Shops, clinics, pumping stations and small works that keep a standby generator need their supply changed over without anybody present. Panel builders who equip them want an automatic transfer switch: a four-pole unit that connects one load to the mains, to the generator, or to neither, and never to both.

It watches both supplies. When the mains fails it waits for a set time of up to 60 s, calls the generator and changes over. Once the mains has been back for up to 30 min, it returns. The installer sets voltage limits and delays with a screwdriver. If the automatics fail, anyone with a key must be able to switch by hand as safely as the machine does, however slowly they turn it. In the off position the switch can be padlocked.

Both supplies arrive from below and the load leaves above, in indoor distribution boards. Units are exchanged on site, but not repaired there. This is a mid-priced product: cost matters, but behind safe switching.

| Subject | Target or limit |
|---|---|
| Supplies | 380 to 415 V three-phase with neutral, 50 Hz |
| Load | 63 A continuous |
| Faults | 50 kA behind 63 A gG fuses; 7 kA short-time; 6 kV impulse |
| Power for switching | either supply alone, down to 187 V phase to neutral |
| Size | at most 375 wide, 280 high, 85 mm deep |
| Mass | at most 4 kg |
| Heat | at most 12 W |
| Mounting | IEC 60715 rail 35 x 7.5, or M6 screws on a plate |
| Front plate | window 46 mm high; back of plate 50 mm before the rail's face |
| Cables | 10 to 35 mm², tightened with 5 N m |
| Hand key | 5 mm hexagon; 8 N m, even with a welded contact |
| Padlock | shackle 4 to 6 mm |
| Touch protection | IP20 in front |
| Volume | 20,000 a year |

# The design

## What must never happen

Three cases rule the design: both supplies joined, a contact drawn apart slowly by a hesitant hand, and a unit that shows 0 while a pole is welded. The largest mechanical load is therefore the hand key at 8 N m against a welded pole. The largest electrical ones are the fault currents.

## Where eight poles and a drive fit

| Choice | Taken | Alternative, and why it loses |
|---|---|---|
| Pole blocks | Two side by side, drive at the right: 340 mm wide | One behind the other: 2 x 39 = 78 mm of the 85 allowed, before links and controller |
| Power | Two solenoids, each fed by the supply it selects | One geared motor: both supplies must be switched to one winding, which gives them a place to meet |
| Interlock | One cam for both switches | A drive for each switch, with a blocking lever: one more piece whose failure joins the supplies |
| Contact speed | Springs released past a crest | Key geared straight to the contacts: a slow hand draws a long arc |

Each block is 104 mm wide, four poles at 26 mm. That pitch holds a 17.5 mm terminal cage, its guides and a 2.2 mm partition. The controller lies across both blocks; with the front of the drive cover it forms the nose that passes the front plate.

## Contacts that tighten under a fault

In each pole a rotor carries two copper bars, which grip a fixed blade at each end. Their parallel currents attract, so a fault presses them onto the blades. A butt contact would be pushed open.

The smallest copper section is the fixed blade, less its two entry bevels: 6.6 x 3 − 2 x 0.9 = 18 mm², or 3.5 A/mm² at 63 A. The rotor swings 50°, which opens about 5 mm at each of two breaks in series. Four steel plates at each break split and cool the arc. Gas leaves behind the terminals, away from the operator.

The rotor floats along its axis, so one spring loads both bars alike. A separate drive ring turns it through a spline.

## One lobe, two switches

The selector stops at I, 0 and II, 90° apart. The two links' rollers run in one cam groove, 180° apart. The groove has a single lobe of about half a turn: while one link is out, the outer wall holds the other in.

A four-notched star and two sprung rollers define the positions. Each spring works over about 11 mm at a mean of 40 N, so the pair returns 0.9 J after the crest, a mean of 1.1 N m over 45°. At the crest a closing link has moved 2.7 of its 6.8 mm. The bars reach the blades only after 3.6 mm, so the springs make the contact. The key's coupling has 25° of free play each way, so the hand cannot hold the selector back.

## Pulling past the crest

A plunger stroke of 13 mm turns the selector 56° through a pawl. The springs finish the step and the plunger drops back. At 187 V with a hot coil I estimate 210 N, against about 155 N needed. Its lever on the selector grows from 8.5 mm at the start to 12 mm at the crest, so 210 N gives 1.8 to 2.5 N m.

The coil takes 18.5 A through 9.2 ohms, or 3.1 kW, so it may only be pulsed, for 60 ms. A fuse protects it if the pulse does not end. Opening the clear cover inhibits both coils before the key can be used.

## A welded pole and an 8 N m key

The force in the link is then an estimated 1,030 N. That puts 1,030 x 8 mm x cos 25° = 7.5 N m on one rotor. The links are only 1.5 mm thick and bend at their knee, to an estimated 500 MPa, so they are tempered alloy steel; mild steel would yield. The selector stalls short of 0: the flag does not show 0 and the padlock bolt finds no notch.

## Pieces and processes

At 20,000 units there are 160,000 rotors and 320,000 terminals a year, which pays for moulds and progressive dies.

| Family | Material | Process, and what it asks |
|---|---|---|
| Pole bases, decks, rotors | PA6-GF30 V0 | Moulding; 0.5° draft, cored bosses |
| Shrouds, housing, controller case | PC V0 | Moulding; snaps formed through windows |
| Contacts and bars | Copper, silvered | Stamping; bevelled entry edges |
| Terminal cages | DC01, case-hardened | Progressive die; double roof for the M8 thread |
| Cheeks, levers, arc plates | DC01, zinc-plated | Stamping; flat blanks, but for the rear cheek's bent spring abutments and the front cheek's drawn collars |
| Links | 42CrMo4 | Stamping, then tempering |
| Drive rings | Zinc | Die casting; 1.5° draft |
| Star, ratchet wheel, cam | Sintered steel | Pressing; all form along the axis |
| Pillars, studs, followers | C10C | Cold heading; riveted ends |
| Selector shaft | 23MnB4 | Cold heading; tempered |
| Plungers, cores | 11SMnPb30 | Turning |
| Bobbins, coil jackets | PBT-GF30 V0 | Moulding, overmoulding |

Bought parts are the small screws, washers, inserts, clips, pins, microswitches, trimmers, the option switch, the control terminal and the key.

## On the rail without tilting

The 35.3 mm recess has no fixed hook. Four sprung latches reach 2.2 mm behind the rail's edges, and each parks open. The unit goes straight on and off. Six slots take M6 screws on a plate.

## Building it

1. Rivet pillars and studs to the rear cheek. Add levers, star, plungers, ratchet wheel, cam and links, then the front cheek, solenoids, flag, shaft, padlock slide and power board.
2. Fill each pole base with contacts, rotors and arc chutes, and close it with its deck.
3. Join the drive base and both blocks in a row by dovetails, and lower the mechanism in with everything at 0.
4. Tie the three modules together with the controller tray. Add the logic board, covers and labels.
5. Test resistance, insulation, interlock and transfer.

## Check against the brief

| Target | Verdict |
|---|---|
| Supplies, never joined | Met by the cam with sound contacts: it never lets both links out by more than about 0.2 mm, and bars reach blades only after 3.6 mm; a welded pole and the insulation to be tested |
| 63 A | To be tested for temperature; 3.5 A/mm² at the smallest section |
| 50 kA, 7 kA, 6 kV | To be tested |
| Switching at 187 V | Missed with dry pivots, which may leave contacts half closed; greased, to be tested: estimated 210 N against 155 N with the present snap springs |
| Size | Met: 340 x 249 x 73.5 mm, with the control terminal and the cover shut; 79.5 mm deep over the padlock grip when it is out |
| Mass, 4 kg | Estimated 3.5 kg; to be weighed |
| Heat, 12 W | To be tested; estimate 4 x 1.5 + 4.5 = 10.5 W |
| Rail or M6 screws | M6 met: 6.2 mm slots; rail not shown: the 35.3 mm recess has no play on a rail at its upper limit, 35 + 0.3 mm, and must be widened |
| Front plate | Met: nose 45.4 mm high at its root; housing beside it 49 mm before the rail's face, so only 1 mm is left, and a plate set for the 44 mm shoulder of DIN 43880 would not fit over the drive |
| Cables | Met for the size of one conductor: cage opens 10.5 mm, flexible 35 mm² measures up to 9.2 mm; two of these do not fit together in an upper cage, 12.5 mm wide, so a slimmer bridge to go in with the load cable must be worked out; 5 N m to be tested |
| By hand, however slowly | Missed with dry pivots: past the crest only the snap springs speed the contacts, and may leave them half closed; greased, to be tested |
| Key, 8 N m, welded pole | To be tested; links estimated at 850 MPa in their fillets, against about 1,050; this and the stall short of 0 to be worked out again for stronger snap springs, which pull on the weld together with the key |
| Padlock 4 to 6 mm | Met: 7 mm hole, 11 mm travel |
| IP20 | To be tested; cable mouths are 11.8 mm high, under the 12 mm finger |
| Delays, 60 s and 30 min | Set by screwdriver on slotted dials, as are the voltage limits; both to be tested with the controller, at 380 to 415 V |
| 20,000 a year | Processes suit it |
| Mid price | Not costed; pieces, tools and assembly to be priced before release |

One need, sure closing, is missed and must be mended, the rail recess must be widened, and two choices stay open. The pull and the closing force rely on greased pivots: if they run dry and friction rises further, only momentum would close the contacts. Half-closed contacts burn under load, so before release the snap springs must be made strong enough to close them from rest with dry pivots, and the solenoids strong enough to pull against them at 187 V, just as dry; both are to be tested. Still to be worked out are the torque that dry pivots take, the springs that supply it, and the coil, plunger and pulse that overcome both. The model still has the present snap springs and solenoids, without this change. The installer must bridge the upper terminals of the two blocks to the load, the price of two plain switches. The brief speaks of one load and names no bridges, so the buyer must be asked whether this will do; if not, bridging bars must be added, which are not in the model yet. The steel drive frame is unearthed, so its safety rests on the insulation around it: clearances and creepage paths must be worked out and tested as reinforced insulation, or the frame earthed.

design.py (build123d, millimetres) builds the pieces and their assembly, and ends with product, the parts list, where each made piece names the folder of its shop programs. Its other words: bodies: what moves as one, the first standing still; joins: how the copies of a body hold; joints: a tree, each at 0 in the pose drawn; stops: copies that meet at the end of a range; couples: gears, screws, belts and cables; followers: pushed along until they touch; springs: their two ends; order: each copy with the way it comes from, and how far; show: about six seconds of the product at work; stands: false if it is held, hung or bolted down; mounted: what a wall, door or bench holds; limbs: a latch, tab or flap that bends as part of its piece; yearly: how many are made in a year; spec: the ratings, loads, sizes and flows of such a product; drives: what moves each axis; tools: tool points with their payload; harnesses: wires and cables with their ends, holds and runs, cut to length. Part 1 of 5:

FILE: design.py
"""Modular four-pole automatic transfer switch, 63 A, 415 V, positions I - 0 - II.

Pieces are drawn as seen from the front: X to the right, Y up from the middle of the rail,
Z forward from the mounting face. at() and point() turn that into the product's frame.
"""

from math import asin, atan2, cos, degrees, hypot, radians, sin, sqrt, tan

from build123d import *


# ---- Main sizes
PITCH = 26
BLOCK_W = 4 * PITCH
BLOCK_X = (BLOCK_W / 2, 3 * BLOCK_W / 2)  # switch I, switch II
POLES = [(k - 1.5) * PITCH for k in range(4)]
POLE_X = [block + pole for block in BLOCK_X for pole in POLES]
LEFT_X, DRIVE_X, STEP_X, RIGHT_X, OVERALL_W = -2.5, 2 * BLOCK_W, 270, 320, 340
DRIVE_Y = 122.5
RAIL_HEIGHT = 126.5  # middle of the rail above the control terminal's mouth
NOSE_Y = 22.7  # DIN 43880 nose, 45 high; at its root, before draft
SHOULDER_Z, FRONT_Z = 48, 73.5
RAIL_Y, RAIL_Z = 17.65, 4  # recess for the IEC 60715 hat rail 35 x 7.5
WALL, THIN, DRAFT, CAST_DRAFT, GAP = 2, 1.5, 0.5, 1.5, 0.1
EDGE_R, ROOT_R, CORNER_R = 0.5, 0.8, 1  # outer edges, inside corners, and corners in plan
FLOOR_Z = RAIL_Z + WALL
BOSS_D, PILOT_D, PILOT_L, CLEAR_D, CORE_D = 6.4, 2.4, 8.5, 3.2, 3.2  # for tapping screws 2.9
POST_D, POST_CORE_D, SCREW_WELL_D = 6.8, 3.6, 6.6  # tall bosses, and the wells of sunk heads
LUG_Y, LUG_TIP, LUG_ROOT, LUG_CROWN, LUG_SLOT, LUG_RIB = 67, 71.5, 15, 11, 6.2, 8  # slots for M6, between two ribs
DOVETAIL_Z, DOVETAIL_NECK, DOVETAIL_TIP, DOVETAIL_DEEP, DOVETAIL_PAD = 19, 7, 8.4, 2, 10.3
LABEL_T, WASHER_T, DRILL_POINT = 0.2, 0.5, 0.3  # a drill's point, of its diameter
TIGHT = 0.04  # interference of press fits

# ---- Pole base and deck
BASE_Z, DECK_Z, RIM_Z = 33, 35, 39
CHAMBER_Y, PARTITION_T, END_WALL, PARTITION_Y, RIB_T, PANEL_DEEP = 26.4, 2.2, 1.8, 47, 1.6, 0.7
FLOOR_Y, APRON_Y, APRON_T, DECK_Y = 52, 63.5, 2.5, 30.8
GUSSET_X, LATCH_GUSSET_X, GUSSET_Y, GUSSET_TOE = 10, 8.5, (48.2, 57.5), 5  # from a pole's middle, and from a latch's; the flat that carries a shroud
DECK_SCREWS = [(x + side * 1.3, side * 20) for side in (1, -1) for x in (-PITCH, PITCH)]
TRAY_SCREWS = [(-PITCH, 0), (PITCH, 0)]

# ---- Terminals
TERMINAL_Y, TOOL_HOLE_D, TOOL_HOLE_MOUTH = 40.5, 5, 6.2
SHROUD_X, SHROUD_Y, ROOF_Y, FIN_Y, SHROUD_Z = 11, 31, 52.5, 61.5, 11
FIN_STEP, FIN_RAMP_Z, FIN_R, FIN_CHEEK_X = 1.2, (30, 35), 2, 8.3
MOUTH_X, SILL_Z, LINTEL_Z = 7.25, 13, 24.8  # the cable mouth clears the insulation of a clamped core
SILL_Y, SEAL_EYE, SEAL_EYE_D, SEAL_PAD_X, SEAL_PAD_Z = 53.3, (57.5, 45.5), (4.2, 1.8), (0, 8), (38, 46)
HOOK_Y, HOOK_Z, HOOK_TIP, HOOK_ROOT, HOOK_BARB, HOOK_WINDOW_X = (37.2, 42), 6.5, 4.3, 18, 0.45, 8.7  # the shroud's snap legs
CAGE_W, CAGE_H, CAGE_L, CAGE_T, CAGE_BEND, CAGE_LAP, CAGE_Z = 12.5, 14.5, 12, 2.5, 1.25, 0.25, 10
CAGE_GUIDE_X, CAGE_POST_Y, CAGE_STOP_X, CAGE_STOP_Y = (9, 12.5), 44.3, 6.5, (46.7, 48.9)  # the base holds the cage at its four corners
CLAMP_D, CLAMP_L, CLAMP_PITCH, CLAMP_DOG, CLAMP_SOCKET = 8, 16.5, 1.25, (6.4, 2), (4, 7)  # M8 with a short dog point, for a 4 mm key
CAGE_SET = 5
CLAMP_STOP_Z = 43.2  # wound back, the screw pushes the cage open from here
# Wide open, the cage's roof stops on the flared lip of the dog: it still holds 3.4 turns, and the key cannot jack the shroud off
CLAMP_LIP, CLAMP_HOLLOW, CLAMP_LIP_STOCK = (8.4, 0.8), (4, 1.2), 0.85  # diameter and depth of each

# ---- Contacts and rotors
BLADE_X, BLADE_Y, BLADE_Z, BLADE_T, HAUNCH_X = (4, 10.6), 11, 23, 3, 2
TAIL_W, TAIL_Y, COLLAR_Y, BEVEL_W, BEVEL_T, BEVEL_Y = 11, 48, 34.2, 3, 0.6, 22
CONTACT_SCREW, CONTACT_HOLE, INSERT_D, INSERT_L, INSERT_FLOOR = (7.5, 31), 2.7, 3.5, 5, 16.5  # M2.5
SEAT_X, SEAT_Y, SEAT_WELL, INSERT_BLOCK_X, INSERT_CORE = 6, 20, (7.4, 10.8, 21.3, 26.3), 4.3, (5.5, 11, 28.6, 32.6)  # under a fixed contact
CAGE_TRAVEL = BLADE_Z - CAGE_Z - CAGE_T - GAP  # until the tail's edges meet the bends
BAR_L, BAR_W, BAR_T, BAR_HOLE, BAR_BEVEL, BAR_BEVEL_Y = 40, 7, 2, 2.2, 1, 9
BAR_LIFT, BAR_TRAVEL = 0.6, 1  # the blades part the bars so far; the rear bar has room for more
FLOAT_BACK, FLOAT_FORWARD = 0.9, 0.5  # a rotor finds its place on the blades, so that its spring presses both bars alike
REAR_BAR_Z, FRONT_BAR_Z = BLADE_Z - BAR_T + BAR_LIFT, BLADE_Z + BLADE_T
ROTOR_SWING, JOURNAL_D, JOURNAL_PLAY, ROTOR_Z, ROTOR_BORE = 50, 16, 0.25, 11.2, 6.4
BARREL_X, BARREL_Y, BARREL_Z, ROTOR_STEM_D, ROTOR_HEAD_D = 6, 8, (19, 29), 10, 17.6
PIVOT_D, BEARING_Z, PLUG_Z, PLUG_FLANGE_R, PLUG_PIN_D, PLUG_CORE_D = 5, 9, 13.5, 4.9, 2.25, 2.6
PLUG_FLANGE_Z = BEARING_Z + FLOAT_BACK
# With one pole welded, 8 N m on the key put 1,030 N in its link and 7.5 N m on its rotor; the selector then stalls short of 0
SPLINE_D, SPLINE_ROOT_D, SPLINE_W, SPLINE_RIBS, SPLINE_L, SPLINE_PLAY = 12.4, 7, 2.6, 6, 6, 0.05  # of the drive ring, in the rotor
CRANK_R, CRANK_W, CRANK_PIN_D, RING_D, RING_Z, RING_T, RING_ROOT_R = 8, 8, 4.4, 18.4, 36.6, 2.1, 0.3
CRANK_X, CRANK_Y = CRANK_R * sin(radians(ROTOR_SWING / 2)), CRANK_R * cos(radians(ROTOR_SWING / 2))
STROKE = 2 * CRANK_X
LINK_Y, LINK_Z, LINK_T, LINK_EAR, LINK_EAR_Y, KNEE_L, KNEE_R = (9, 17.5), 38.8, 1.5, 5, 2.4, 50, 5
LINK_MID = sum(LINK_Y) / 2
ARC_X, ARC_Y, ARC_Z, ARC_EAR_Z, ARC_T = (-6, -3.5, -1, 1.5), (14, 25), (17.5, 30.8), 32, 1
HOLDER_X, HOLDER_Y, HOLDER_STOP_Y, VENT_X, VENT_Z = (-7.7, 3.2), 22.5, 21.1, (-6, 1.5), 15
FINGER_X, FINGER_Y, FINGER_PAD_Y, FINGER_W, FINGER_T = -3.5, -24.7, -17.5, 2, 0.4
FINGER_JOGS, FINGER_BEND, FINGER_LUG_D, FINGER_TAIL, FINGER_HOLE = (37.6, 43.3), 0.8, 5, 1.2, 1.5
FINGER_KNEE = FRONT_BAR_Z + FINGER_T + FINGER_BEND
FINGER_SLIT, DECK_NOTCH_X, DECK_NOTCH_Y = 0.8, (-10.5, -2.5), -28  # the deck's rim passes round each supply-side contact screw
FINGER_PADS = [(x + FINGER_X, FINGER_PAD_Y) for x in POLE_X]

# ---- Rail latches and end plate
LATCH_W, LATCH_TIP, LATCH_TOP, LATCH_NOSE, LATCH_TRAVEL = 10, 15.3, 67.5, 2.2, 5
LATCH_EYE_W, LATCH_EYE_Y, LATCH_R = 5.8, (61, 64.5), 1.5
LATCH_KEEL_X, LATCH_KEEL_Y, LATCH_LEAD, RAIL_LIP, LATCH_CORE_X = 3.7, 59.5, 2.4, 1.2, 2
LATCH_PIN_Y, LATCH_PIN_Z, LATCH_PIN_D, LATCH_PIN_L, LATCH_SEAT_Y, LATCH_SPRING_Z = 47, 0.3, 4, 8, 27, 2.5
LIP_Y, LIP_L, LIP_Z, LATCH_STEP = {1: (29, 55), -1: (21.7, 55)}, 4.2, 1.4, 1.6  # the lips on each side of a latch's groove
DETENT_Y, DETENT_SLIT, DETENT_Z, DETENT_POST_Y, DETENT_SWING = (51, 58.7), 1, 2.7, (60.4, 61.4), 6  # an arm that parks the latch open
DETENT_NOSE = ((0, -1.7), (0.7, -1.3), (0.7, -1.2), (0, 0))  # X and Y from the arm's outer corner
END_CAP_D, END_CAP_Z, END_CAP_T, END_CAP_FLANGE, END_CAP_RIM, END_CAP_TURN, COIN_SLOT = 27, 35, 2.7, 1.1, 29, -18, (5, 19, 1.8)
END_DIMPLE, END_DIMPLE_D, END_DIMPLE_DEEP = (-4.5, 0), 1.5, 0.4
END_PLATE_Z, END_NECK_Y, END_KNEE_Z, END_FOOT_Z = 56.5, 20, (44, 46), (12, 14)
END_WINDOW, END_GROOVE, END_NOTCH = ((15.5, 19), (17, 23)), ((16.5, 18), (23, 34)), ((21.3, NOSE_Y), (30, 37))  # Y and Z of each
END_BARB_Y, END_BARB, END_DOVETAIL_Z, END_CAP_FLATS = (16, 20), 0.9, 13, 27.4

# ---- Controller
CASE_WALL, FASCIA_T, FASCIA_X, FASCIA_Y = 1.8, 1.2, (0.5, 205.5), 20.3
FASCIA_LEG_X, FASCIA_LEG_W, FASCIA_LEG_Y, FASCIA_LEG_L = (13, 73, 133, 193), 6, (17.6, 18.6), 3.3
FASCIA_BARB = ((0, -1.85), (0.5, -1.85), (0.5, -2.2), (0, -FASCIA_LEG_L))  # Y from a leg's outer face, and Z
CEILING_Z = FRONT_Z - FASCIA_T - CASE_WALL
WING_Y, WING_STEP_Z, WING_ROOF_Z, WING_POCKET_X, WING_POCKET_Y = 28.3, 42, 44.6, (4.8, 11), 23.6
TRAY_Z, TRAY_Y, LOGIC_Z, LOGIC_X, LOGIC_Y, BOARD_T = 40.5, 20.3, 48, (3, 204), 20, 1.6
LOGIC_TOP = LOGIC_Z + BOARD_T
LOGIC_SCREWS = [(33, 15.5), (8, -6), (106, 15.5), (113, -6.5), (198, 15.5)]
CASE_SCREWS, CASE_POST_Z, POST_HOLE = [(18, -7.5), (89, -4), (180.5, -8)], 65, 7.5  # under the fascia
TIE_SCREWS, TIE_END, SKIRT_END, TONGUE_Y = [(214.3, 6), (214.3, -6)], 217.8, 228.5, 17.5  # tray to the tongue of the front cheek
LINK_PLAY, LINK_GUIDE_L, LINK_RIB_T = 0.15, 6, 3
DIALS = [(47.5, 7), (74, 7), (103.5, 1), (130, 1)]  # voltage, tolerance, failure timer, return timer
DIAL_SET, DIAL_SWING, DIAL_D, DIAL_SLOT, TRIMMER_H = (0, 65, -60, -60), 120, 8, (1, 5.2, 1.2), 5
DIAL_COLLAR_D, DIAL_COLLAR_Z, DIAL_STEM_D, DIAL_HEX, DIAL_HEX_L = 10, (CEILING_Z - 1.4, CEILING_Z - 0.2), 3.4, 2, 3
DIAL_STOP_R, DIAL_LUG, PIPE_FLANGE_R, PIPE_FLANGE_Z = (5.3, 6.7), (80, 100), 2, CEILING_Z - 1.2
TIMER_TICKS = {120: 1.5, 45: 2.5, -35: 4, -120: 5}  # angle: length
DIAL_TICKS = (dict.fromkeys((110, 55, 0, -55, -110), 1), {120: 2, 45: 3.5, -120: 5}, TIMER_TICKS, TIMER_TICKS)
TICK_R, TICK_W, TICK_DEEP = 4.6, 0.5, 0.3
LAMPS, LAMP_D = [(x, y) for y in (13.5, -1.5) for x in (173, 188)], 2.5
OPTION_AT, OPTION_W, OPTION_H, OPTION_WELL_Z, OPTION_PITCH, OPTION_TRAVEL = (15.5, 6), 13, 10.5, LOGIC_TOP + 6, 2.54, 2
OPTION_X = [(k - 1.5) * OPTION_PITCH for k in range(4)]

# ---- Drive housing
SEAM_Z, CROWN_Z, CROWN_MID, CROWN_DIP, PLATE_Z, PLATE_Y = 27, 53, (49, 51.4), 48.5, 51.5, 75
SLOPE_Y, SLOPE_R, TOE_Z, COVE_R = 106, 20, 44.5, 2.5  # the foot falls away; a cove joins the left field to the right
TERRACES, TERRACE_RUN = ((29.8, SHOULDER_Z, 49.5), (25.3, 49.5, 51)), 1.3  # two steps up to the nose: Y, from Z, to Z
SLOPE = atan2(PLATE_Z - TOE_Z, DRIVE_Y - SLOPE_Y)
CREASE_Y = SLOPE_Y - SLOPE_R * tan(SLOPE / 2)
NOTCH_X, NOTCH_Y, CORNER_X, CORNER_Y, SWEEP_R = 313.5, 36.5, 316, (100, 104.5), 7
TONGUE_H, FLOOR_RIB_T, CRADLE_Y, CRADLE_L, YOKE_RIB_Y = 2, 1.2, (60, 100), 8, 90
SIDE_LUG_TIP, SIDE_LUG_SCREW, LUG_RIB_Z = 9, 7, 13
EAR_D, EAR_ROOT_Y, EAR_L = 7, 14, 10
PASSAGE_Y, PASSAGE_Z = 20.6, 58  # for links and wires, between controller and drive
GATE_PAD_W = 12  # over the passage
FACE_Z, WELL_Z, NOSE_ROOF_Z, WELL_Y = 69, 64, 62, (-11.7, 14)
FUNNEL_Z, GRIP_X, GRIP_Y, GRIP_Z = 54, (230.25, 239.75), (-10.5, 13.5), (45.6, 68.5)
FUNNEL_THROAT, FUNNEL_MOUTH = (219.5, 225.5, 5), (216, 226.3, 11)  # left, right, half the height
WELL_X, RECESS_X, ISLAND_X = 228.5, 254, 293
LABEL_RIM, STRIP_Y, WARNING_AT, WARNING_W, WARNING_H = 0.8, 114.5, (209, 39.3), 22.5, 15
TOP_LABEL_X, TOP_LABEL_Z = (210, 314.5), (1.5, 47)
DIAL_LABEL_X, POSITION_TICK = (-22.5, 14.5), (10.6, 2.2, 1)  # from the selector shaft; radius, length and width of a tick
SHACKLE_D, SHACKLE_Z = 7, 62
HINGE_Y, HINGE_Z, HINGE_R, HINGE_X, LID_EDGE_R = 19.1, 70.1, 3.4, (212.5, 315), 1.2
PIN_D, PIN_L, PIN_SEAT = 2, 10, 4  # grooved pins of the hinge, the cover switch and the padlock slide
LID_SWING, LID_LIP_Z, REBATE_Y, REBATE_Z, LID_X = 191, FACE_Z - 2.8, -20.55, FACE_Z - 3, (HINGE_X[0] + 0.25, HINGE_X[1] - 0.25)
SEAL_SLOT_X, SEAL_SLOT_Y, KEY_CLIP_X = (260, 268), (-19.5, -18.3), 297
SEAL_EXIT_Z = (63.3, 64.5)  # the sealing wire comes out again under the nose
CATCH_X, CATCH_ROOT_X, CATCH_SLIT, CATCH_SWING = (271, 276), 287, 1, 5  # a tab of the clear cover's lip
CATCH_NOSE = ((0, -1.2), (-0.4, -0.96), (-0.4, -0.7), (0, 0))  # Y and Z from the edge of the rebate
CATCH_BARB = ((-0.6, -2.8), (0.25, -1.7), (0.25, -1.35), (-0.6, -0.84))
KEY_CLIP_W, KEY_CLIP_T, KEY_CLIP_TOP, KEY_CLIP_BARB = 2.4, 1, 69.8, 0.5
HEX_KEY, HEX_KEY_X, HEX_KEY_Y, HEX_KEY_Z, HEX_KEY_BEND = 5, (233, 312), (-14.6, 13.7), 66.9, 7
LID_PIN, LID_PIN_D, LID_PIN_SWEEP = (315.5, -15.8), 3.2, 1.6
LID_SWITCH, LID_SWITCH_PIN_X = (LID_PIN[0], -12.8, 51.7), RIGHT_X - 0.3  # the middle of its foot
KNUCKLE_L, KNUCKLE_RIBS = (4, 7), (11, 15)  # of the clear cover; the ribs stand so far from its right end
EAR_SCREWS = [(326, 22), (326, -22)]
COVER_SCREWS, COVER_POST_Z = [(x, s * y) for s in (1, -1) for x, y in ((216.5, 114), (258.5, 80))], 36
POWER_SCREWS, POWER_Z = [(258.5, 91), (226, 114.5), (258.5, -91), (217, -103)], 29.7
NECK_SCREWS = [(226, 28.5), (226, -28.5)]  # the board's neck hangs from the front cheek, which also guides the links
POWER_TOP, POWER_NECK_X = POWER_Z + BOARD_T, 230.4
POWER_EDGE = ((212.5, 108), (222, 108), (222, 119.5), (263.5, 119.5), (263.5, 86), (253, 86), (253, 74.5), (263.5, 74.5), (263.5, 45),
              (POWER_NECK_X, 45))  # the board's upper half, round the posts of the cover
POWER_TAB = ((POWER_NECK_X, 23.9), (241, 23.9), (241, 4.3), (POWER_NECK_X, 4.3))  # between lock bolt and pillar
CONTROL_X, CONTROL_WAYS, CONTROL_PITCH, CONTROL_Y, CONTROL_Z = 241.5, 8, 5, -108, 42
CONTROL_HALF, CONTROL_PIN_Y = CONTROL_WAYS * CONTROL_PITCH / 2, CONTROL_Y - 3
CONTROL_PLAY = 0.4  # beside the terminal, in the cover
CONTROL_HOLE, SWITCH_TERM_HOLE = 1.3, 1  # in the power board

# ---- Mechanism, X from the selector shaft
SHAFT_X, SOCKET_D, SOCKET_TOP, SOCKET_RIM, SOCKET_DISH, THROW = 278, 14, 65.5, 1, (7.2, 2), 90  # the dish: its floor, and its depth
COUPLING_D, COUPLING_Z, COUPLING_HEX, COUPLING_BORE, SOCKET_FOOT_Z = 23, (46.5, 61.5), 16, 18.4, (55, 60)
SHAFT_HEAD, SHAFT_HEAD_D, SHAFT_HEAD_Z, KEY_FREE = 13.5, 18, (48, 52.5), 25  # the key turns freely so far each way on the square head
SHAFT_SQUARE, SHAFT_CORNERS, SHAFT_PLAY, SQUARE_Z, SQUARE_R, SHAFT_TIP = 5.5, 6.9, 0.05, 10, 0.7, (5, 5.6)
SOCKET_DEEP, HUB_D, HUB_PLAY, HUB_Z, SKIN = 9, 11, 0.15, 8, 1.2  # a skin of the base covers the shaft's tip and the frame screws
REAR_Z, CHEEK_Z, CHEEK_T, CHEEK_X, FRAME_Y = 8, 40.5, 2, (-47, 32.5), 44
REAR_TOP, CHEEK_TOP = REAR_Z + CHEEK_T, CHEEK_Z + CHEEK_T
FRONT_CHEEK_EDGE = ((-38, 23.6), (-56.5, 23.6), (-56.5, 33.5), (-11, 33.5), (-6, 40), (22.5, 40), (22.5, 35.2), (CHEEK_X[1], 35.2))  # its upper half
TONGUE_X, LEG_SLOT_ANGLE, THREAD_COLLAR = DRIVE_X + WALL + 3 * GAP - SHAFT_X, 19, 1.3  # the flag's leg passes through the tongue
PILLARS = [(x, s * y) for s in (1, -1) for x, y in ((-39, 28), (27, 30.5))]
FRAME_SCREWS = [(x, s * 39) for s in (1, -1) for x in (-41, 27)]
STAR_ROOT, STAR_TIP, STAR_FLANK, STAR_Z, ROLLER_D, ROLLER_L, ROLLER_BORE = 8.5, 15.5, 10, 13.7, 10, 5, 3
STAR_CREST_R, STAR_COLLAR_D, RATCHET_HUB_D, QUENCH_R = 0.6, 14, 10.2, 0.5
LEVER_ARM, LEVER_T, LEVER_Z, LEVER_BAR, LEVER_EYE_D, STUD_D, SPIGOT_D = 25, 1.5, (12, 18.9), (-2.3, 4.5), 9, 4, 2.2
LEVER_PIN_D, LEVER_SWING, GUIDE_X = ROLLER_BORE - GAP, 14, 0.6 - LEVER_ARM
AXLE_D, COLLAR_D, PILLAR_L, PILLAR_THREAD = STUD_D - GAP, 7, CHEEK_Z - REAR_TOP, (3, 2.5, 6.5, 9)
BOARD_PILLAR_L, BOARD_PILLAR_THREAD = CHEEK_Z - POWER_TOP, (3, 2.5, 5.5, 7)
CLIP_GROOVE_D, CLIP_GROOVE_W, SHAFT_GROOVE_D, SHAFT_GROOVE_Z = 3.2, 0.65, 4, (6.8, 7.55)  # DIN 6799
ABUTMENT_X, ABUTMENT_BEND = (GUIDE_X - 7, GUIDE_X + 7), 2
SPRING_Z, SPRING_SEAT, ABUTMENT_Y = STAR_Z + ROLLER_L / 2, 14.5, 57.5
GUIDE_W, GUIDE_T, GUIDE_SHOULDER, GUIDE_TRAVEL = 8, 3, 4.5, 12
GUIDE_SLOT_W, GUIDE_SLOT_H, ABUTMENT_H = GUIDE_T + 0.3, SPRING_Z - REAR_Z + GUIDE_W / 2 + 0.15, SPRING_Z - REAR_Z + 7
RATCHET_R, RATCHET_Z, LOBE_R, LOBE_D, DOG_R = 6, 21.6, 12, 4, 10.3  # the lobes are centred on LOBE_R
PAWL_L, PAWL_T, PAWL_HEAD, PAWL_FLANK, PAWL_SHANK, PAWL_GULLET = 51.7, 2.5, 12, -0.45, (6.3, 10.9), 18  # from its pin
PAWL_HEEL, PAWL_CORNER, PAWL_SWING, PAWL_PIN_Y, PAWL_PIN_D, PAWL_PIN_L, PAWL_PIN_HOLE = (8, 4.5), 1.5, 4, 39, 3, 16, 2.97
BUFFER_Y, BUFFER_LIP_X, BUFFER_PEG, BUFFER_BARB = 9, 16, (6, 4), 0.4
BUTTRESS_X, BUTTRESS_Y, BUTTRESS_T, BUTTRESS_TENON = 33.5, 17, 3, 12
REST_D, REST_Z = 9, (13.5, 19)  # the rings on which the plungers rest
LEVER_AXLE = (LEVER_Z[0] - GAP - REAR_TOP, LEVER_Z[1] + LEVER_T + GAP - REAR_TOP)  # of each stud, from collar to clip
REST_AXLE = (REST_Z[0] - REAR_TOP, REST_Z[1] + GAP - REAR_TOP)
CAM_R, CAM_Z, CAM_BLEND_R, GROOVE_Z, GROOVE_PLAY, DWELL_R = 33, (31, 38.5), 8, 34, 0.3, 20
CLOSING, OPENING = ((31, 0), (55, 4.3), (86, STROKE)), ((2, 0), (26, 4.6), (41, STROKE))  # the selector's angle from 0, and a link's lift
STOP_R, STOP_ANGLE, STOP_D, LOCK_R = 34, 262, 5, 27
OVERRUN = 25  # the key can turn the cam to its stop, so far beyond I and II; a powered throw ends before that, on the buffer
CAM_ROLLER_D, CAM_ROLLER_BORE, CAM_ROLLER_L, CAM_ROLLER_Z = 7.5, 4.5, 3.5, 35.95
FOLLOWER_COLLAR_D, FOLLOWER_SEAT_D, FOLLOWER_SINK, FOLLOWER_STOCK = 7.2, 5, 0.6, 0.4
FLAG_X, FLAG_Z, FLAG_T, ECCENTRIC_D, ECCENTRICITY = -14.5, 42.6, 2.5, 16, 2.6
FLAG_PIVOT_D, FLAG_RISER, FLAG_TIP, FLAG_TOP, ECCENTRIC_FLANGE = 2.8, -37.5, 21, FUNNEL_Z - GAP, (24, FLAG_Z + FLAG_T + 0.2)
FLAG_ARM_Y, FLAG_WAIST_X, FLAG_WAIST_Y, FLAG_FORK_X, FLAG_TINE, FLAG_WINDOW_Y, FLAG_PLATE_Y = (10.5, 12.5), (-12, -3), 4, (5, 9), 3, 7.8, 12
FLAG_END, FLAG_RISER_Y, FLAG_LEG_R, FLAG_LEG_Y, FLAG_RAMP = -44.5, 8, (34.4, 37.4), (0.3, 3.5), 3
BOLT_X, BOLT_W, BOLT_T, BOLT_SEAT_Z, BOLT_TOP, BOLT_TRAVEL = -43, 5, 3, 14, 56.5, 11
BOLT_SHOULDER, BOLT_TENON, TENON_TOP, BOLT_PIN_Z, NOTCH_PLAY = 4.8, (5.5, 9.4), CHEEK_TOP - 0.3, 50, 0.5  # X from the middle of its stem
SLIDE_LEG_X, SLIDE_LEG_Y = (-4.2, -0.8), (6.2, 8.6)

# ---- Solenoids, along their axis from the middle of the rail
COIL_X, COIL_Z = 11, 24
YOKE_W, YOKE_IN, YOKE_T, YOKE_END, YOKE_BEND, TENON_W, TENON_STOCK = 40, 41, 3, 113, 2, 16, 1.1
PLUNGER_D, PLUNGER_Y, CONE_L, CORE_FLOOR = 20, (34, 85), 8, 98
PLUNGER_TRAVEL = CORE_FLOOR - PLUNGER_Y[1]
CORE_RIM, CORE_THREAD = CORE_FLOOR - 0.9 * CONE_L, (4, 3.3, 6.5, 8)
CLEVIS_W, PAWL_OFFSET = PAWL_T + 2 * GAP, PAWL_T / 2 + GAP  # the pawls pass each other, one on each side of the axis
RETURN_BORE, PAWL_BORE, PAWL_SPRING_X = (7, 62), (3.2, 54), 5.5  # diameter and floor of each spring's bore in the plunger
TUBE_D, POLE_BORE, COIL_D, JACKET_D, COIL_Y, BOBBIN_WAIST = 23.3, 23.5, 38, 40, (51.5, 110), 66
JACKET_Y, FLANGE_TAPER, START_SLOT = (FRAME_Y + YOKE_T, YOKE_END - 1), 0.3, (1.2, 1)
COIL_TURNS, COIL_WIRE, PULSE_AMPS, PULSE_SECONDS = 1200, 0.53, 18.5, 0.06  # twelve layers of a hundred, 7 deep under their tape
TAG_D, TAG_X, TAG_BEND, TAG_Y, TAG_OUT = 1, 4, 1.5, (49.6, 58), (14, 20.2, 24)  # coil terminals: root and post; foot, arm and tip before the axis
TAG_WRAP_Y, TAG_BOSS_X, TAG_BOSS_Y, TAG_BOSS_OUT = 53, 6, 60.5, 21.8  # where the winding's ends are soldered on, and the jacket over them
TAG_TIGHT = 0.01  # a light press, which holds a terminal until the jacket is moulded round it
BOBBIN_PEG, BOBBIN_PEG_D = (12, 12), 3  # keeps the terminals to the front
FLANGE_POCKETS = ((-64, -16), (-10, 37), (53, 113), (119, 179), (185, 244))  # coring of the thick flange, between these angles
PULL_LEAST, PULL_COLD = 210, 260  # newtons: hot at 187 V, and cold; the controller trims the half waves of a higher voltage
YOKE_SCREW_X, YOKE_SCREW_Y, EAR_X, EAR_Y, M3_CLEAR, CORE_SCREW_HOLE = (-6, 6), 34, 11.5, 28, 3.4, 4.5
YOKE_SCREWS = [(COIL_X + x, s * YOKE_SCREW_Y) for s in (1, -1) for x in YOKE_SCREW_X]
CHEEK_THREADS = YOKE_SCREWS + [(x - SHAFT_X, y) for x, y in TIE_SCREWS]
REST_STUDS = [(COIL_X, s * (PLUNGER_Y[0] - REST_D / 2)) for s in (1, -1)]

# ---- Microswitches with wiping contacts and a long-travel lever
SWITCH_L, SWITCH_H, SWITCH_T = 8.4, 6, 4.2
SWITCH_HOLE, SWITCH_PITCH, SWITCH_BELOW = 2, 4.4, 1.5  # mounting holes: diameter, apart, and above the foot
SWITCH_HX, SWITCH_HY, SWITCH_REACH, SWITCH_WIDE, SWITCH_LEAF = -2.5, 3.1, 6.5, 1.2, 1.4  # lever: its hinge, length, width and thickness
SWITCH_AXLE = (0.8, 3)  # diameter and length
SWITCH_TX, SWITCH_TERM_W, SWITCH_TERM_L, SWITCH_TERM_T = (-2.5, 0, 2.5), 0.8, 3.5, 0.3  # terminals
SWITCH_FREE, SWITCH_CHANGE, SWITCH_STOP = 8.6, 7.2, 4.8  # the lever's tip above the holes: at rest, where it switches, and at its stop
SWITCH_WORKED, SWITCH_SCATTER = (SWITCH_CHANGE + SWITCH_STOP) / 2, 0.8  # each striker aims at the middle; switch and mounting stray so far each way
STRIKE_Z = POWER_TOP + SWITCH_BELOW + SWITCH_WORKED  # level with the back of the links
BOARD_SWITCHES = [(235, 20.5, 0), (223.5, -20.5, 180), (224.8, 0, 0), (235.25, 7.6, 180)]  # I, II, zero, padlock: X, Y and turn
LID_SWITCH_HOLES = [(LID_SWITCH[1] + s * SWITCH_PITCH / 2, LID_SWITCH[2] + SWITCH_BELOW) for s in (1, -1)]
STRIKER_Y, STRIKER_W, STRIKER_REACH = 23.1, 5, 5.6  # on each link; when it is closed, its striker reaches so far past a lever's hinge

# ---- Wires between the boards, in the order of their pins
BRIDGE_X, BRIDGE_Y, BRIDGE_Z, BRIDGE_W, BRIDGE_SPAN = 210.6, 12, 47.6, 3.5, 2.8  # for ties on the tray
FORK_T, FORK_L = 1.2, 3
COVER_FORKS, COVER_FORK_GAP = [(296, -16.5, NOSE_ROOF_Z), (272, -16.5, NOSE_ROOF_Z), (250, -40, SHOULDER_Z - WALL)], 1.8
MAINS_WIRES = ("N_I", "L_I", "N_II", "L_II")
SIGNAL_WIRES = ("+12V", "GND", "AT_I", "AT_II", "AT_0", "LOCKED", "AUTO", "PULL_I", "PULL_II", "GENSET", "HEALTHY", "TEST", "INHIBIT")

# ---- Coil springs: wire, outer diameter, active coils, free length
CONTACT_SPRING = (0.7, 5.8, 5, 13)
LATCH_SPRING = (0.35, 2.8, 20, 25)
SNAP_SPRING = (1.2, 12, 9, 44)
BOLT_SPRING = (0.55, 7.6, 12, 38)
RETURN_SPRING = (0.7, 6.5, 20, 48)
PAWL_SPRING = (0.35, 2.7, 12, 14.5)


def polar(radius, angle):
    return radius * cos(radians(angle)), radius * sin(radians(angle))


def roller_seat():
    """Distance from the shaft of a roller that lies on both flanks of a notch of the star."""
    tip_x, tip_y = polar(STAR_TIP, 45)
    chord = hypot(tip_x - STAR_ROOT, tip_y)
    rise = sqrt(STAR_FLANK**2 - chord**2 / 4) / chord
    x, y = (tip_x + STAR_ROOT) / 2 - tip_y * rise, tip_y / 2 + (tip_x - STAR_ROOT) * rise
    return x + sqrt((STAR_FLANK + ROLLER_D / 2) ** 2 - y**2)


def lever_slope(height):
    """Of a microswitch's lever, when its tip stands so high above the holes."""
    return degrees(asin((height - SWITCH_HY - SWITCH_LEAF / 2) / SWITCH_REACH))


def pressed_to(height):
    return lever_slope(SWITCH_FREE) - lever_slope(height)


LEVER_Y = roller_seat()
CONTACT_FITTED = REAR_BAR_Z - PLUG_Z
LATCH_FITTED = LATCH_PIN_Y - LATCH_PIN_D / 2 - LATCH_SEAT_Y
SNAP_FITTED = ABUTMENT_Y - LEVER_Y - SPRING_SEAT
BOLT_FITTED = CHEEK_Z - BOLT_SEAT_Z
# At rest a pawl leans toward the wheel, until a corner of its heel meets the floor of the clevis
LEAN = radians(PAWL_SWING)
CLEVIS_Y = PAWL_PIN_Y + (PAWL_HEEL[0] - PAWL_CORNER) * sin(LEAN) + (PAWL_HEEL[1] - PAWL_CORNER) * cos(LEAN) + PAWL_CORNER
PAWL_SEATS = (PAWL_PIN_Y + PAWL_HEEL[1] / cos(LEAN) - (PAWL_SPRING_X - PAWL_SPRING[1] / 2) * tan(LEAN),
              PAWL_BORE[1] + DRILL_POINT * (PAWL_BORE[0] - PAWL_SPRING[1]))
RETURN_SEATS = (RETURN_BORE[1] - DRILL_POINT * (RETURN_BORE[0] - RETURN_SPRING[1]), CORE_FLOOR + DRILL_POINT * (PLUNGER_D / 2 - RETURN_SPRING[1]))
PAWL_FITTED, RETURN_FITTED = PAWL_SEATS[1] - PAWL_SEATS[0], RETURN_SEATS[1] - RETURN_SEATS[0]
FLAG_SWING = degrees(asin(ECCENTRICITY / -FLAG_X))
PULLED = THROW / 2 + degrees(asin((PAWL_PIN_Y + PLUNGER_TRAVEL - PAWL_L + LOBE_D / 2) / LOBE_R))  # so far a stroke turns the selector


# ==== Sketches and features


def rect(x0, x1, y0, y1, r=0):
    with BuildSketch() as sketch:
        with Locations(((x0 + x1) / 2, (y0 + y1) / 2)):
            Rectangle(abs(x1 - x0), abs(y1 - y0))
        if r:
            fillet(sketch.vertices(), r)
    return sketch.sketch


def centred(width, height, r=0):
    return rect(-width / 2, width / 2, -height / 2, height / 2, r)


def discs(d, *places):
    with BuildSketch() as sketch:
        with Locations(*(places or [(0, 0)])):
            Circle(d / 2)
    return sketch.sketch


def slot(d, start, end):
    with BuildSketch() as sketch:
        SlotCenterPoint(((start[0] + end[0]) / 2, (start[1] + end[1]) / 2), end, d)
    return sketch.sketch


def outline(*corners, r=0):
    anticlockwise = sum(a[0] * b[1] - a[1] * b[0] for a, b in zip(corners, corners[1:] + corners[:1])) > 0
    with BuildSketch() as sketch:
        Polygon(*(corners if anticlockwise else corners[::-1]), align=None)
        if r:
            fillet(sketch.vertices(), r)
    return sketch.sketch


def both_ways(*corners):
    """The corners of an upper half, followed by their mirror images below."""
    return (*corners, *[(x, -y) for x, y in corners[::-1]])


def hexagon(across_flats):
    with BuildSketch() as sketch:
        RegularPolygon(across_flats / 2, 6, major_radius=False)
    return sketch.sketch


def sector(inner, outer, start, end):
    with BuildSketch() as sketch:
        with BuildLine():
            for radius in (inner, outer):
                CenterArc((0, 0), radius, start, end - start)
            for angle in (start, end):
                Line(polar(inner, angle), polar(outer, angle))
        make_face()
    return sketch.sketch


def prism(sketch, start, end, plane=Plane.XY, mode=Mode.ADD):
    """Straight extrusion between two offsets of a plane."""
    add(extrude(plane.offset(start) * sketch, end - start, dir=plane.z_dir, mode=Mode.PRIVATE), mode=mode)


def pierce(sketch, start, end, plane=Plane.XY):
    prism(sketch, start, end, plane, Mode.SUBTRACT)


def tapered(sketch, root, tip, draft=DRAFT, plane=Plane.XY, r=0, tip_r=0):
    """Drafted extrusion: the sketch's size at its root, narrower toward its tip; r rounds its corners, tip_r the rim of its tip."""
    body = extrude(sketch, abs(tip - root), taper=draft, mode=Mode.PRIVATE)
    if r:
        body = body.fillet(r, body.edges().group_by(Axis.Z)[1])
    if tip_r:
        body = body.fillet(tip_r, body.edges().group_by(Axis.Z)[-1])
    return plane.offset(root) * (body if tip > root else body.mirror(Plane.XY))


def pad(sketch, root, tip, draft=DRAFT, plane=Plane.XY, mode=Mode.ADD, **radii):
    add(tapered(sketch, root, tip, draft, plane, **radii), mode=mode)


def pocket(sketch, mouth, floor, draft=DRAFT, plane=Plane.XY, **radii):
    pad(sketch, mouth, floor, draft, plane, Mode.SUBTRACT, **radii)


def bosses(d, places, root, tip):
    """Drafted posts with a fillet at the foot."""
    with BuildPart() as post:
        prism(discs(d + 3 * ROOT_R), root - 1, root)
        pad(discs(d), root, tip)
        fillet(post.edges().filter_by(GeomType.CIRCLE).group_by(Axis.Z)[1].sort_by(SortBy.RADIUS)[0], ROOT_R)
    add([Pos(place) * post.part for place in places])


def turned(*corners, mode=Mode.ADD):
    """A profile of (radius, z) revolved about Z."""
    revolve(Plane.XZ * outline(*corners), Axis.Z, mode=mode)


def dovetail(x, way, play=0.0):
    """The tongue that stands out from the face at x, or with play its groove."""
    return outline(*both_ways((x - way, DOVETAIL_NECK + play), (x + way * 0.3, DOVETAIL_NECK + play),
                              (x + way * (DOVETAIL_DEEP + play), DOVETAIL_TIP + 2 * play)))


def wire_fork(x, y, root):  # hangs from the face at root and grips a pair of wires along X
    side, tip = COVER_FORK_GAP / 2 + FORK_T, root - 2.8
    pad(rect(x - FORK_L / 2, x + FORK_L / 2, y - side, y + side), root, tip)
    pierce(slot(COVER_FORK_GAP, (y, root - FORK_T), (y, tip)), x - FORK_L / 2, x + FORK_L / 2, Plane.YZ)


def riveted_end(d, shoulder, plate, riveted):
    """Profile of a spigot through a plate that lies behind the shoulder: with its spun head, or with the stock for it."""
    r, face, high = d / 2, shoulder - plate, d / 4
    head = ((r, face), (1.4 * r, face), (1.2 * r, face - high), (0, face - high)) if riveted else ((r, face - 1.7 * high), (0, face - 1.7 * high))
    return (r, shoulder), *head


def tapped_end(thread, mouth):
    """Profile of a blind tapped hole, from the drill's point to its mouth; thread: diameter, drill, and the depth of each."""
    d, drill, tapped_l, drilled_l = thread
    return ((0, mouth - drilled_l - DRILL_POINT * drill), (drill / 2, mouth - drilled_l), (drill / 2, mouth - tapped_l), (d / 2, mouth - tapped_l), (d / 2, mouth))


# ==== Pole blocks


def lip_window(side):
    return rect(PITCH + side * LATCH_KEEL_X, PITCH + side * (LATCH_W / 2 + 0.3), LIP_Y[side][0] - GAP, LIP_Y[side][0] + LIP_L + GAP)


def hook_window(side):
    return rect(side * HOOK_WINDOW_X, side * (SHROUD_X + HOOK_BARB + GAP), HOOK_Y[0] - 0.2, HOOK_Y[1] + 0.2)


def cage_post(side):
    """Round an outer corner of the cage: it takes the screw's torque and the cable's pull."""
    (near, far), (stop, back) = CAGE_GUIDE_X, CAGE_STOP_Y
    corners = (near, CAGE_POST_Y), (far, CAGE_POST_Y), (far, PARTITION_Y), (SHROUD_X, PARTITION_Y), (SHROUD_X, back), (CAGE_STOP_X, back)
    return outline(*[(side * x, y) for x, y in (*corners, (CAGE_STOP_X, stop), (near, stop))])


def sunk_panel(side):
    """In the left wall of a base."""
    return rect(-BLOCK_W, PANEL_DEEP - BLOCK_W / 2, side * (NOSE_Y + WALL), side * (PARTITION_Y - WALL))


def gusset(end):
    """Carries a shroud, and slopes down to the edge of the apron or the tip of the lug."""
    with BuildPart() as rib:
        pad(rect(-RIB_T / 2, RIB_T / 2, GUSSET_Y[0], end), APRON_T, SHROUD_Z - GAP)
        pierce(outline((end, GUSSET_TOE), (end, SHROUD_Z), (GUSSET_Y[1], SHROUD_Z)), -RIB_T, RIB_T, Plane.YZ)
    return rib.part


def make_pole_base():
    half, side, rib, groove = BLOCK_W / 2 - GAP, PARTITION_T / 2, RIB_T / 2, LATCH_W / 2 + 2 * GAP
    poles, screws, pin_top = [(x, 0) for x in POLES], DECK_SCREWS + TRAY_SCREWS, LATCH_PIN_Z + LATCH_PIN_L
    beside_poles = [x + s * GUSSET_X for x in POLES for s in (1, -1)]
    gussets = [x for x in beside_poles if abs(x - PITCH) > groove and abs(x) > LUG_RIB] + [PITCH - LATCH_GUSSET_X, PITCH + LATCH_GUSSET_X]
    through_wall = CHAMBER_Y - 1, CHAMBER_Y + PARTITION_T + 1
    with BuildPart() as base:
        prism(rect(-half, half, -FLOOR_Y, FLOOR_Y), RAIL_Z, FLOOR_Z)
        with GridLocations(PITCH, 0, 3, 1):
            pad(rect(-side, side, -PARTITION_Y, PARTITION_Y), FLOOR_Z, BASE_Z)
        with PolarLocations(0, 2):
            pad(rect(half - END_WALL, half, -PARTITION_Y, PARTITION_Y), FLOOR_Z, BASE_Z)
            pad(rect(1 - half, half - 1, CHAMBER_Y, CHAMBER_Y + PARTITION_T), FLOOR_Z, BASE_Z)
            # Foot beside the rail, apron and fixing lug
            pad(rect(-half, half, RAIL_Y, FLOOR_Y), RAIL_Z, 0)
            prism(rect(WALL - half, half - WALL, FLOOR_Y - 1, FLOOR_Y), 0, RAIL_Z)
            for x in ((WALL - half, PITCH - groove - WALL), (PITCH + groove + WALL, half - WALL)):
                pocket(rect(*x, RAIL_Y + WALL, FLOOR_Y - WALL, CORNER_R), 0, RAIL_Z)
            edge = (half - WALL, FLOOR_Y - 1), (half - WALL, APRON_Y), (LUG_ROOT, APRON_Y), (LUG_CROWN, LUG_TIP)
            prism(outline(*edge, *[(-x, y) for x, y in edge[::-1]]), 0, APRON_T)
            prism(outline((FLOOR_Y, APRON_T), (FLOOR_Y + 0.5, APRON_T), (FLOOR_Y, FLOOR_Z)), WALL - half, half - WALL, Plane.YZ)
            with Locations(*[(x, 0) for x in gussets]):
                add(gusset(APRON_Y))
            with GridLocations(2 * LUG_RIB, 0, 2, 1):
                add(gusset(LUG_TIP))
            pocket(slot(LUG_SLOT, (0, LUG_Y), (0, LUG_TIP + LUG_SLOT)), APRON_T, -1)
            # Latch groove with its lips, and the post on which the latch parks
            pocket(rect(PITCH - groove, PITCH + groove, RAIL_Y - 1, FLOOR_Y + 2), 0, RAIL_Z)
            pierce(rect(PITCH - groove, PITCH + groove, FLOOR_Y + 1, APRON_Y), 0, APRON_T)
            for s in (1, -1):
                for y in LIP_Y[s]:
                    prism(rect(PITCH + s * (LATCH_KEEL_X + 2 * GAP), PITCH + s * (groove + 0.5), y, y + LIP_L), 0, LIP_Z)
                pocket(lip_window(s), FLOOR_Z, LIP_Z)
            prism(rect(PITCH + groove, PITCH + LATCH_GUSSET_X, *DETENT_POST_Y), APRON_T, RAIL_Z)
            # Contact seat, arc vent, cage guides and shroud catches of each terminal
            with Locations(*poles):
                pocket(rect(0, BLADE_X[1] + 2 * GAP, *through_wall), BASE_Z, BLADE_Z)
                pocket(rect(VENT_X[0] - 3 * GAP, VENT_X[1] + 3 * GAP, *through_wall), BASE_Z, FLOOR_Z)
                pad(rect(SEAT_X, CAGE_GUIDE_X[1], SEAT_Y, CHAMBER_Y + 1), FLOOR_Z, BLADE_Z)
                pocket(rect(*SEAT_WELL), BLADE_Z, FLOOR_Z)
                pad(rect(INSERT_BLOCK_X, CAGE_GUIDE_X[1], CHAMBER_Y + 1, COLLAR_Y + GAP) + rect(*CAGE_GUIDE_X, COLLAR_Y, COLLAR_Y + 1), FLOOR_Z, BLADE_Z)
                pierce(discs(INSERT_D, CONTACT_SCREW), INSERT_FLOOR, BLADE_Z)
                pocket(rect(*INSERT_CORE), 0, INSERT_FLOOR - THIN)
                prism(rect(*HOLDER_X, HOLDER_STOP_Y, HOLDER_Y - GAP), FLOOR_Z, FLOOR_Z + WALL)
                pad(rect(-rib, rib, COLLAR_Y, FLOOR_Y), FLOOR_Z, CAGE_Z)
                for s in (1, -1):
                    near, far = [s * x for x in CAGE_GUIDE_X]
                    pad(rect(near, far, COLLAR_Y + GAP, COLLAR_Y + PARTITION_T), FLOOR_Z, BASE_Z)
                    pad(cage_post(s), FLOOR_Z, BASE_Z)
                    prism(rect(s * (SHROUD_X + GAP / 2), far, COLLAR_Y + 1, HOOK_Y[1] + WALL), FLOOR_Z, HOOK_Z + WALL)
                    pocket(hook_window(s), 0, HOOK_Z)
            pad(discs(LATCH_PIN_D + 2 * THIN, (PITCH, LATCH_PIN_Y)), FLOOR_Z, pin_top + END_WALL)
            pierce(discs(LATCH_PIN_D, (PITCH, LATCH_PIN_Y)), RAIL_Z, pin_top)
        with Locations(*poles):  # rotor bearings
            prism(discs(PIVOT_D + 2 * THIN), FLOOR_Z, BEARING_Z)
            pierce(discs(PIVOT_D + JOURNAL_PLAY), FLOOR_Z, BEARING_Z)
        pad(discs(BOSS_D, *screws), FLOOR_Z, BASE_Z)
        pocket(discs(PILOT_D, *screws), BASE_Z, BASE_Z - PILOT_L)
        pocket(discs(CORE_D, *screws), 0, BASE_Z - PILOT_L - WALL)
        pad(rect(-half, DOVETAIL_DEEP + RIB_T - half, -DOVETAIL_PAD, DOVETAIL_PAD), FLOOR_Z, DOVETAIL_Z + THIN)
        pocket(dovetail(-half - 2 * GAP, 1, GAP), RAIL_Z, DOVETAIL_Z)
        pad(dovetail(half, 1), FLOOR_Z, DOVETAIL_Z)
        for s in (1, -1):
            pocket(sunk_panel(s), 0, BASE_Z - WALL)
    return base.part

def make_deck():
    half, poles = BLOCK_W / 2 - 0.35, [(x, 0) for x in POLES]
    with BuildPart() as deck:
        pad(rect(-half, half, -DECK_Y, DECK_Y), BASE_Z, RIM_Z)
        pocket(rect(THIN - half, half - THIN, THIN - DECK_Y, DECK_Y - THIN, CORNER_R), RIM_Z, DECK_Z)
        pocket(rect(-BLOCK_W, BLOCK_W, -TRAY_Y - 0.5, TRAY_Y + 0.5), RIM_Z, DECK_Z)
        bosses(CLEAR_D + 2 * THIN, TRAY_SCREWS, DECK_Z, TRAY_Z)
        with Locations(*TRAY_SCREWS):  # a cross rib guides the inner edges of both links
            pad(centred(LINK_RIB_T, 2 * (LINK_Y[0] - LINK_PLAY)), DECK_Z, TRAY_Z - GAP, r=EDGE_R)
        with PolarLocations(0, 2):
            pad(rect(2 * THIN - half, half - 2 * THIN, LINK_MID - THIN / 2, LINK_MID + THIN / 2), DECK_Z, LINK_Z - GAP)  # link slideway
            with Locations(*poles):  # close the chamber over the contact, and hold down the chute
                pad(rect(VENT_X[1] + 2 * GAP, BLADE_X[1] - GAP, CHAMBER_Y + GAP, -DECK_NOTCH_Y - GAP), BASE_Z, FRONT_BAR_Z + GAP)
                prism(rect(*HOLDER_X, HOLDER_STOP_Y, HOLDER_Y - GAP), ARC_Z[1] + 2 * GAP, BASE_Z)
        with Locations(*poles):
            pad(discs(JOURNAL_D + JOURNAL_PLAY + 2 * WALL), DECK_Z, RING_Z - GAP)  # the rotor's bearing; it carries the drive ring
            pierce(discs(JOURNAL_D + JOURNAL_PLAY), BASE_Z, RING_Z)
            pad(rect(DECK_NOTCH_X[0] - THIN, DECK_NOTCH_X[1] + THIN, 1 - DECK_Y, DECK_NOTCH_Y + THIN), DECK_Z, RIM_Z)
            pocket(rect(*DECK_NOTCH_X, -DECK_Y - 1, DECK_NOTCH_Y), RIM_Z, BASE_Z)
            pierce(rect(FINGER_X - FINGER_SLIT / 2, FINGER_X + FINGER_SLIT / 2, -DECK_Y, FINGER_Y), FINGER_JOGS[0] - FINGER_W / 2 - 3 * GAP, RIM_Z)
        pierce(discs(CLEAR_D, *DECK_SCREWS, *TRAY_SCREWS), BASE_Z, TRAY_Z)
        for s in (1, -1):  # for the end plate's barbs
            pierce(rect(-half, PANEL_DEEP - half, s * (END_BARB_Y[0] - 3 * GAP), s * (END_BARB_Y[1] + 3 * GAP)), BASE_Z, DECK_Z)
    return deck.part


def shroud_outline():
    return rect(-SHROUD_X, SHROUD_X, SHROUD_Y - 0.25, FIN_Y + 0.25)


def cable_mouth():
    return outline((MOUTH_X, RAIL_Z), (MOUTH_X - 0.2, LINTEL_Z), (0.2 - MOUTH_X, LINTEL_Z), (-MOUTH_X, RAIL_Z))


def make_shroud():
    inner, under, (near, far), (ramp_foot, ramp_top) = SHROUD_X - THIN, SHOULDER_Z - THIN, HOOK_Y, FIN_RAMP_Z
    with BuildPart() as trough:  # between the fins, which thicken behind their ramps and lead the cable to the mouth
        pad(rect(0.2 - inner, inner - 0.2, ROOF_Y, LUG_TIP), SHOULDER_Z, SILL_Z)
        for s in (1, -1):
            cheek = (inner, ramp_top), (FIN_CHEEK_X, ramp_foot), (FIN_CHEEK_X - 0.2, SILL_Z), (inner, SILL_Z)
            pierce(outline(*[(s * x, z) for x, z in cheek]), -LUG_TIP, -ROOF_Y, Plane.XZ)
    with BuildPart() as shroud:
        pad(shroud_outline(), HOOK_TIP, SHOULDER_Z)
        pierce(outline((FIN_Y + GAP, ramp_foot), (FIN_Y - FIN_STEP, ramp_top), (FIN_Y - FIN_STEP - 0.15, SHOULDER_Z), (LUG_TIP, SHOULDER_Z)),
               -PITCH, PITCH, Plane.YZ)
        fillet(shroud.edges().group_by(Axis.Z)[-1].sort_by(Axis.Y)[-1], FIN_R)
        fillet(shroud.edges().group_by(Axis.Z)[-1].sort_by(Axis.Y)[:-1], EDGE_R)
        pocket(rect(-PITCH, PITCH, 0, near), RAIL_Z, BASE_Z)
        pocket(rect(-PITCH, PITCH, far, LUG_TIP), RAIL_Z, SHROUD_Z)
        pocket(rect(-PITCH, PITCH, far, PARTITION_Y), RAIL_Z, HOOK_ROOT)  # frees the snap legs
        pocket(rect(-PITCH, PITCH, CAGE_POST_Y - 2 * GAP, CAGE_STOP_Y[1] + 2 * GAP), RAIL_Z, BASE_Z + 2 * GAP)  # for the base's posts
        pocket(rect(-inner, inner, SHROUD_Y + 1.3, ROOF_Y - 1.1), RAIL_Z, under, r=EDGE_R)
        pocket(rect(0.25 - inner, inner - 0.25, SHROUD_Y - 1, SHROUD_Y + 3), BASE_Z - 1, RIM_Z)
        add(trough.part, mode=Mode.SUBTRACT)
        fillet(shroud.edges().sort_by_distance((0, ROOF_Y, SHOULDER_Z))[0], ROOT_R)
        pierce(cable_mouth(), -SILL_Y, WALL - ROOF_Y, Plane.XZ)
        for s in (1, -1):
            root, barb, catch = s * (SHROUD_X - 0.3), s * (SHROUD_X + HOOK_BARB), HOOK_Z - GAP / 2
            prism(outline((root, HOOK_TIP), (barb, catch - HOOK_BARB), (barb, catch), (root, catch)), 0.2 - far, -near - 0.2, Plane.XZ)  # barb
        pad(discs(CLAMP_D + 3 * GAP, (0, TERMINAL_Y)), under, CLAMP_STOP_Z, 2 * DRAFT)  # keeps the screw
        pocket(discs(TOOL_HOLE_D + 3 * GAP, (0, TERMINAL_Y)), CLAMP_STOP_Z, under, 2 * DRAFT)
        with Locations((0, TERMINAL_Y, SHOULDER_Z)):
            CounterSinkHole(TOOL_HOLE_D / 2, TOOL_HOLE_MOUTH / 2, SHOULDER_Z - CLAMP_STOP_Z, 60)
    return shroud.part


def make_sealing_shroud():
    with BuildPart() as shroud:
        add(make_shroud())
        prism(discs(SEAL_EYE_D[0], SEAL_EYE), -SHROUD_X - 0.3, 1 - SHROUD_X, Plane.YZ)
        pierce(discs(SEAL_EYE_D[1], SEAL_EYE), -PITCH, 0, Plane.YZ)  # eye for a sealing wire
        prism(rect(*SEAL_PAD_X, *SEAL_PAD_Z, EDGE_R), -ROOF_Y - 0.9, 0.5 - ROOF_Y, Plane.XZ)
    return shroud.part


def make_fixed_contact():
    (near, far), tail, shoulder = BLADE_X, TAIL_W / 2, CHAMBER_Y + PARTITION_T + 2 * GAP
    with BuildPart() as contact:
        prism(outline((near, BLADE_Y), (far, BLADE_Y), (far, COLLAR_Y), (tail, COLLAR_Y), (tail, TAIL_Y), (-tail, TAIL_Y),
                      (-tail, shoulder), (HAUNCH_X, shoulder), (near, shoulder - PARTITION_T), r=BLADE_T / 2), 0, BLADE_T)
        pierce(discs(CONTACT_HOLE, CONTACT_SCREW), 0, BLADE_T)
        for z, way in ((0, 1), (BLADE_T, -1)):  # entry bevels
            pierce(outline((near, z), (near + BEVEL_W, z), (near, z + way * BEVEL_T)), -BEVEL_Y, 1 - BLADE_Y, Plane.XZ)
    return contact.part
